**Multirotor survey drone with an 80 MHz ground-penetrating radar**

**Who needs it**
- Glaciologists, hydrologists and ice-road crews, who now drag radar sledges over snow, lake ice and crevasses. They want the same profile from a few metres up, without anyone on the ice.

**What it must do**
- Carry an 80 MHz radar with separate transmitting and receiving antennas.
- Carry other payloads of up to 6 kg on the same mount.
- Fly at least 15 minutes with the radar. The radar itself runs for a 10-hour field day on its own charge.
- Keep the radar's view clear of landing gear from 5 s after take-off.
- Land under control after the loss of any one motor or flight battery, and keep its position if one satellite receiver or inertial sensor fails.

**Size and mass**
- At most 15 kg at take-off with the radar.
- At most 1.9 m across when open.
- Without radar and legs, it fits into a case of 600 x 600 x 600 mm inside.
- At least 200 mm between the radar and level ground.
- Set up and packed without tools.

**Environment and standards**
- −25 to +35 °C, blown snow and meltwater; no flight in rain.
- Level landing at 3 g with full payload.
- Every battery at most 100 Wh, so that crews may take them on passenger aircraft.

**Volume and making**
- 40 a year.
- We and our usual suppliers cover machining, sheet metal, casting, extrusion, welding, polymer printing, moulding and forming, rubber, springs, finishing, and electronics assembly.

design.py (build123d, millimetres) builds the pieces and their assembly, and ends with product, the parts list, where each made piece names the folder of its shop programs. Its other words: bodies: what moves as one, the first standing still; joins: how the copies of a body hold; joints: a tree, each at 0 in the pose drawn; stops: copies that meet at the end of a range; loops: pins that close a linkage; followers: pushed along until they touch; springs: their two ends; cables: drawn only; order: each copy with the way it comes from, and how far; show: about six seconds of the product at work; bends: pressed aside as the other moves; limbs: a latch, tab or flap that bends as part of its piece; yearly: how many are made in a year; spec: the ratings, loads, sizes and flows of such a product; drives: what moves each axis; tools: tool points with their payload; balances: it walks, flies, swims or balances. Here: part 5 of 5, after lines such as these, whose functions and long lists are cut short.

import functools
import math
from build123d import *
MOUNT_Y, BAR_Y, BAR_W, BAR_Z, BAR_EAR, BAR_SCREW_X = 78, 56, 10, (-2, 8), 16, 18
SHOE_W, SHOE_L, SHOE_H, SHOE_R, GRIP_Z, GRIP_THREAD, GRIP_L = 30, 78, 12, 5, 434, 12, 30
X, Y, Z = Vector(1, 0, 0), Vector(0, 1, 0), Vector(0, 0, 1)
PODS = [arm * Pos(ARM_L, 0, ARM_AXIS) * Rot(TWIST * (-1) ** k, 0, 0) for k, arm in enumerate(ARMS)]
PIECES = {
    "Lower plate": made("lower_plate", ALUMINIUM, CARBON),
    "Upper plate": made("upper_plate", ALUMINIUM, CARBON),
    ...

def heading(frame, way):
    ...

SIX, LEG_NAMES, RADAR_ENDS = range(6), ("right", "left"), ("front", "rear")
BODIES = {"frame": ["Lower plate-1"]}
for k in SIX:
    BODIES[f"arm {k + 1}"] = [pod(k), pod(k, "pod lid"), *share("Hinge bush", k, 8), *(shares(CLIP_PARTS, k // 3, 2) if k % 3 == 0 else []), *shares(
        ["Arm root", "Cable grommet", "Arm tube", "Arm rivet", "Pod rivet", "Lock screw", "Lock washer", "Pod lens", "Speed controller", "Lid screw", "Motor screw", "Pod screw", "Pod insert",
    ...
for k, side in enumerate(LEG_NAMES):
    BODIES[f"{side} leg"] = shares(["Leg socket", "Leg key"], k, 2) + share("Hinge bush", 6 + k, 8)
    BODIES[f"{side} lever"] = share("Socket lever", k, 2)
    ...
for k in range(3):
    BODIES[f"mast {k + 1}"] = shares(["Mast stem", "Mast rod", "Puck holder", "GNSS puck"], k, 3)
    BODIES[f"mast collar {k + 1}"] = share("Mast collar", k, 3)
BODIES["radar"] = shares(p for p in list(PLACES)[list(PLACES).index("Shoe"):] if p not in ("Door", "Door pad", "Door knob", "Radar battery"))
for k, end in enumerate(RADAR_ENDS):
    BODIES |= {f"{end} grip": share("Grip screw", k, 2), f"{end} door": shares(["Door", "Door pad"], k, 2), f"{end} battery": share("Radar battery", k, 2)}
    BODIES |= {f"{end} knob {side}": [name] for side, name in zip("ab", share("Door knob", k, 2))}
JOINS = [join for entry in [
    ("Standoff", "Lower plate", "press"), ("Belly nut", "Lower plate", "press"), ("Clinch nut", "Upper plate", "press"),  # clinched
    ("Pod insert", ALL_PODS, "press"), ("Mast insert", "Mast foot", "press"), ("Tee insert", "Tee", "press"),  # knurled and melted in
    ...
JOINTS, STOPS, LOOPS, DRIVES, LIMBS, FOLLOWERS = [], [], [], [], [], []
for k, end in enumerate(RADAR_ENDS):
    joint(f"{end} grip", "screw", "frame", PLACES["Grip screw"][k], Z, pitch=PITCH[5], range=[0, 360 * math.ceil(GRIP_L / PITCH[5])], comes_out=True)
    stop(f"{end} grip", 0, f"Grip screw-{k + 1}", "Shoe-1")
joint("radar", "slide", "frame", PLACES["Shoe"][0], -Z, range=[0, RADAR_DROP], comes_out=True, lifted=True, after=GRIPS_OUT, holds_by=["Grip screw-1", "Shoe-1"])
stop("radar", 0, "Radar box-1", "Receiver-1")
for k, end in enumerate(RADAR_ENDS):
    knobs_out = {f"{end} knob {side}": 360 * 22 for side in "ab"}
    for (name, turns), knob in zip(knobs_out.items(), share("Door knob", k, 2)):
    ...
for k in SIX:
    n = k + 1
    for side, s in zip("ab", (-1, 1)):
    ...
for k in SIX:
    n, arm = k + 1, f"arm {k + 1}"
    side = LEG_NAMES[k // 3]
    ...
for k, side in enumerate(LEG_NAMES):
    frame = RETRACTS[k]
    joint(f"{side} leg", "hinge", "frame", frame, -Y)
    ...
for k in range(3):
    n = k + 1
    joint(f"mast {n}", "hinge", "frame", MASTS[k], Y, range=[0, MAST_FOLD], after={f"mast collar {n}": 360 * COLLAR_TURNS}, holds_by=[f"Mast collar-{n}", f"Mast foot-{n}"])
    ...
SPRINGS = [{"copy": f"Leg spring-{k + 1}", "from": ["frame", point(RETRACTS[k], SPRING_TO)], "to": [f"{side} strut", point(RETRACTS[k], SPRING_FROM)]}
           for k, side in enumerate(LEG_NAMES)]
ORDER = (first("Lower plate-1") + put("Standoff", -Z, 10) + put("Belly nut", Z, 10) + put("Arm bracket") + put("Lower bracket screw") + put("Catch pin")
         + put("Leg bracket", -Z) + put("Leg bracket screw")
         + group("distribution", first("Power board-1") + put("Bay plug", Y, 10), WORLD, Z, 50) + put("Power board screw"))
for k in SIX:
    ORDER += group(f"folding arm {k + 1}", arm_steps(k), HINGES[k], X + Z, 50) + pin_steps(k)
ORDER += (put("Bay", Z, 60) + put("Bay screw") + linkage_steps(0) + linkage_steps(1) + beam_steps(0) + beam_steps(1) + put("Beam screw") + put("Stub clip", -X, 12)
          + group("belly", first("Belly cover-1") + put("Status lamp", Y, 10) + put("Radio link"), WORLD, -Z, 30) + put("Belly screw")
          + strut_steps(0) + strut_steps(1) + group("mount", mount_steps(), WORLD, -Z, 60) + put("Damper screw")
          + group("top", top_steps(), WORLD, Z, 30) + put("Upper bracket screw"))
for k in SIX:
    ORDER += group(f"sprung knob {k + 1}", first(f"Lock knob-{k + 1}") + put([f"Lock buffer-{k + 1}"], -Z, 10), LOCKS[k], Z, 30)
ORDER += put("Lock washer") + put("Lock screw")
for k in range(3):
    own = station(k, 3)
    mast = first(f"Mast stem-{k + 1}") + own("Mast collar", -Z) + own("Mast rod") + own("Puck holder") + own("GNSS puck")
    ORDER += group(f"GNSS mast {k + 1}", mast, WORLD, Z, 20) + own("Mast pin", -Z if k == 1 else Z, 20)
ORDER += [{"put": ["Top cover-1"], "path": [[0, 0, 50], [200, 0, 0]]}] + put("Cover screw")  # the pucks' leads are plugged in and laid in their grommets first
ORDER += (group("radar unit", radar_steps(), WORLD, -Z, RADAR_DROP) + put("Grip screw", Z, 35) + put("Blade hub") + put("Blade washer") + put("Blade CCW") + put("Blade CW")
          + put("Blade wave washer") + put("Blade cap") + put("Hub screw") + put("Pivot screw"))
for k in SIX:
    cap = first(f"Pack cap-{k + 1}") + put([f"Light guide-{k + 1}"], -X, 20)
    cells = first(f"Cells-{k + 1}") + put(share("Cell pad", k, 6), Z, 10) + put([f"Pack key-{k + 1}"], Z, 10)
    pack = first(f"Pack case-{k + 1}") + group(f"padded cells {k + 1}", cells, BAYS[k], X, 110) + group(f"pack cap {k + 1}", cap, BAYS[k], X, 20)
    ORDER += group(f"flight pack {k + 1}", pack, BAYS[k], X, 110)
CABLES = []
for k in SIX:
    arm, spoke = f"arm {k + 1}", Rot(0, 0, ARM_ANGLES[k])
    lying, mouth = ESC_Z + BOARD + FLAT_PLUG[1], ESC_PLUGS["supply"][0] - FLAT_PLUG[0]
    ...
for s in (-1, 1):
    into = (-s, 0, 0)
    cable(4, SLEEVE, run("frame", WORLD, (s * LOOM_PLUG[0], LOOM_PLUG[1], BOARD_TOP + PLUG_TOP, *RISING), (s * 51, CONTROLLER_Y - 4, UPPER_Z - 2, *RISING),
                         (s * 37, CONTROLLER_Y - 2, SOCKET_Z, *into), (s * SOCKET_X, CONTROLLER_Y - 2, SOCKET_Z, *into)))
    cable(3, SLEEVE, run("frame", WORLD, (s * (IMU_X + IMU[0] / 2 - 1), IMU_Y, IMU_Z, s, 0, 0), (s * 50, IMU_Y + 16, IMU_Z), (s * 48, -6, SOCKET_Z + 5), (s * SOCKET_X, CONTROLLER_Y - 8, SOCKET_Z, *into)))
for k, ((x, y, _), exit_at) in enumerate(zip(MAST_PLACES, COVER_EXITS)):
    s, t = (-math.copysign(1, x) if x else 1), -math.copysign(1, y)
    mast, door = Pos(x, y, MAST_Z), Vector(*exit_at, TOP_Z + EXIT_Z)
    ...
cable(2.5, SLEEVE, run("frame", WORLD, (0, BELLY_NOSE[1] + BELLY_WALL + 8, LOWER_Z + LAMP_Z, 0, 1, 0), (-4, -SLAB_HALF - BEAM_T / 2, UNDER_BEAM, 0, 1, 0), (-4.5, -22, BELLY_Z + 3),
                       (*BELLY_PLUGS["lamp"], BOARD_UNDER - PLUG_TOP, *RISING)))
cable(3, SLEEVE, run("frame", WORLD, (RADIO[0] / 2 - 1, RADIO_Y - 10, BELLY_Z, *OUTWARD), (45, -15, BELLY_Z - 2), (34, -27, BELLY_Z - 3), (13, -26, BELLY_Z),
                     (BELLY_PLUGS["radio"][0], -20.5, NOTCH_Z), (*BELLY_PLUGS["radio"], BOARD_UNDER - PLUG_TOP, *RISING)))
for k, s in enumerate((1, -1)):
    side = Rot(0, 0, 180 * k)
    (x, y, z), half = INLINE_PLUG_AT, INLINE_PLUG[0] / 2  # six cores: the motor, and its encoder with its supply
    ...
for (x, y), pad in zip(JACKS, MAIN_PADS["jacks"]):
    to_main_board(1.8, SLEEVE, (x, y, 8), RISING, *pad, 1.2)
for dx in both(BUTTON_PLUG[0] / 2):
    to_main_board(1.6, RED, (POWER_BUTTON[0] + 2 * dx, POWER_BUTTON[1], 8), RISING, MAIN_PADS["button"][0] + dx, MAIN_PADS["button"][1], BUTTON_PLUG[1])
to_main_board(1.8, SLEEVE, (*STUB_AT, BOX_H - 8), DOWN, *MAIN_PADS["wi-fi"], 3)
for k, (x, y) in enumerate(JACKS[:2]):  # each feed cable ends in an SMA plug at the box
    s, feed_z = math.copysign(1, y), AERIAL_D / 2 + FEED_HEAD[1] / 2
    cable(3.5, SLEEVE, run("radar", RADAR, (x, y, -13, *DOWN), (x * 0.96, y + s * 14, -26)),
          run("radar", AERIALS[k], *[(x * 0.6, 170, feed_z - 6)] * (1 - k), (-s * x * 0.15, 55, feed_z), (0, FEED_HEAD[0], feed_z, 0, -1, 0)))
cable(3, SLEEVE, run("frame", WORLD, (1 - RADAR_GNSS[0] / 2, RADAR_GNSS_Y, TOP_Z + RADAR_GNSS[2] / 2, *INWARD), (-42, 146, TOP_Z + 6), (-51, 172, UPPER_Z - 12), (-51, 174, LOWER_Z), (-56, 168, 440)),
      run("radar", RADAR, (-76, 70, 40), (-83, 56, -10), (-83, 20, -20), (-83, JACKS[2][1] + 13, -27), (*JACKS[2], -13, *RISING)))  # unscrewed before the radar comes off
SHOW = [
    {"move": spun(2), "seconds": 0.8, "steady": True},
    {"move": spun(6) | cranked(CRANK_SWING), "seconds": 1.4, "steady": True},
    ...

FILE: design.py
product = {
    "name": "Hexacopter with ground-penetrating radar",
    "yearly": 40,
    "pieces": PIECES,
    "bodies": BODIES,
    "joins": JOINS,
    "joints": JOINTS,
    "stops": STOPS,
    "loops": LOOPS,
    "limbs": LIMBS,
    "followers": FOLLOWERS,
    "bends": [[f"Pack key-{k + 1}", f"Light guide-{k + 1}"] for k in SIX],
    "springs": SPRINGS,
    "drives": DRIVES,
    "tools": [{"on": "Receiver-1", "at": [0, MOUNT_Y, GRIP_Z], "payload_kg": 6}],
    "balances": True,
    # 44.4 V, 100 A peak: two groups of three packs in series, each with its own short-circuit cut-off. Bay plugs on the power board > a 25 A fuse for each arm
    #     > XT30 > red and black leads > XT30 > speed controller (25 A; the motor takes 18 A at most) > MR30 > three phase leads > stator. The windings are the only sensor and brake.
    # 5 V, 3 A, for flight alone: its own fuse and converter on the power board > two looms > flight controller > inertial units and GNSS pucks.
    # 12 V, 3 A: a second fuse and converter > two H-bridges, limited to 0.53 A > red six-core leads > retract motors; > a fuse > belly lead > radio link;
    #     > a third converter, 5 V > a resettable fuse for each branch > status lamp and encoders. Their signals reach the looms through resistors.
    # Signals: flight controller > looms > power board > orange leads to the speed controllers, and the bay plugs to the packs' gauges; radio link > two coaxial leads.
    #     Retract encoders > power board > looms > flight controller, which slows a crank before its stop, cuts the drive there, and reports a leg locked after the full count.
    # Stop: there is no wired button. A stick command stops the motors, and the button on a pack switches all packs off.
    # Radar, 10.8 V, 1 A: two batteries > well plugs on the main board > fuses and diodes > power button > converters (5 V, 3.3 V) > feed cables > pulser and amplifier;
    #     coaxial leads to the Wi-Fi stub and to the GNSS antenna on the hub.
    "cables": CABLES,
    "order": ORDER,
    "show": SHOW,
    "spec": {"grams": 13200, "volts": 44.4,  # carrier 10 kg, radar 3.15 kg
             "loads": [{"on": "Blade hub-1", "newtons": 50, "way": heading(PODS[0], Z)}, {"on": "Receiver-1", "newtons": 60, "way": [0, 0, -1]}]},  # peak thrust; payload
}
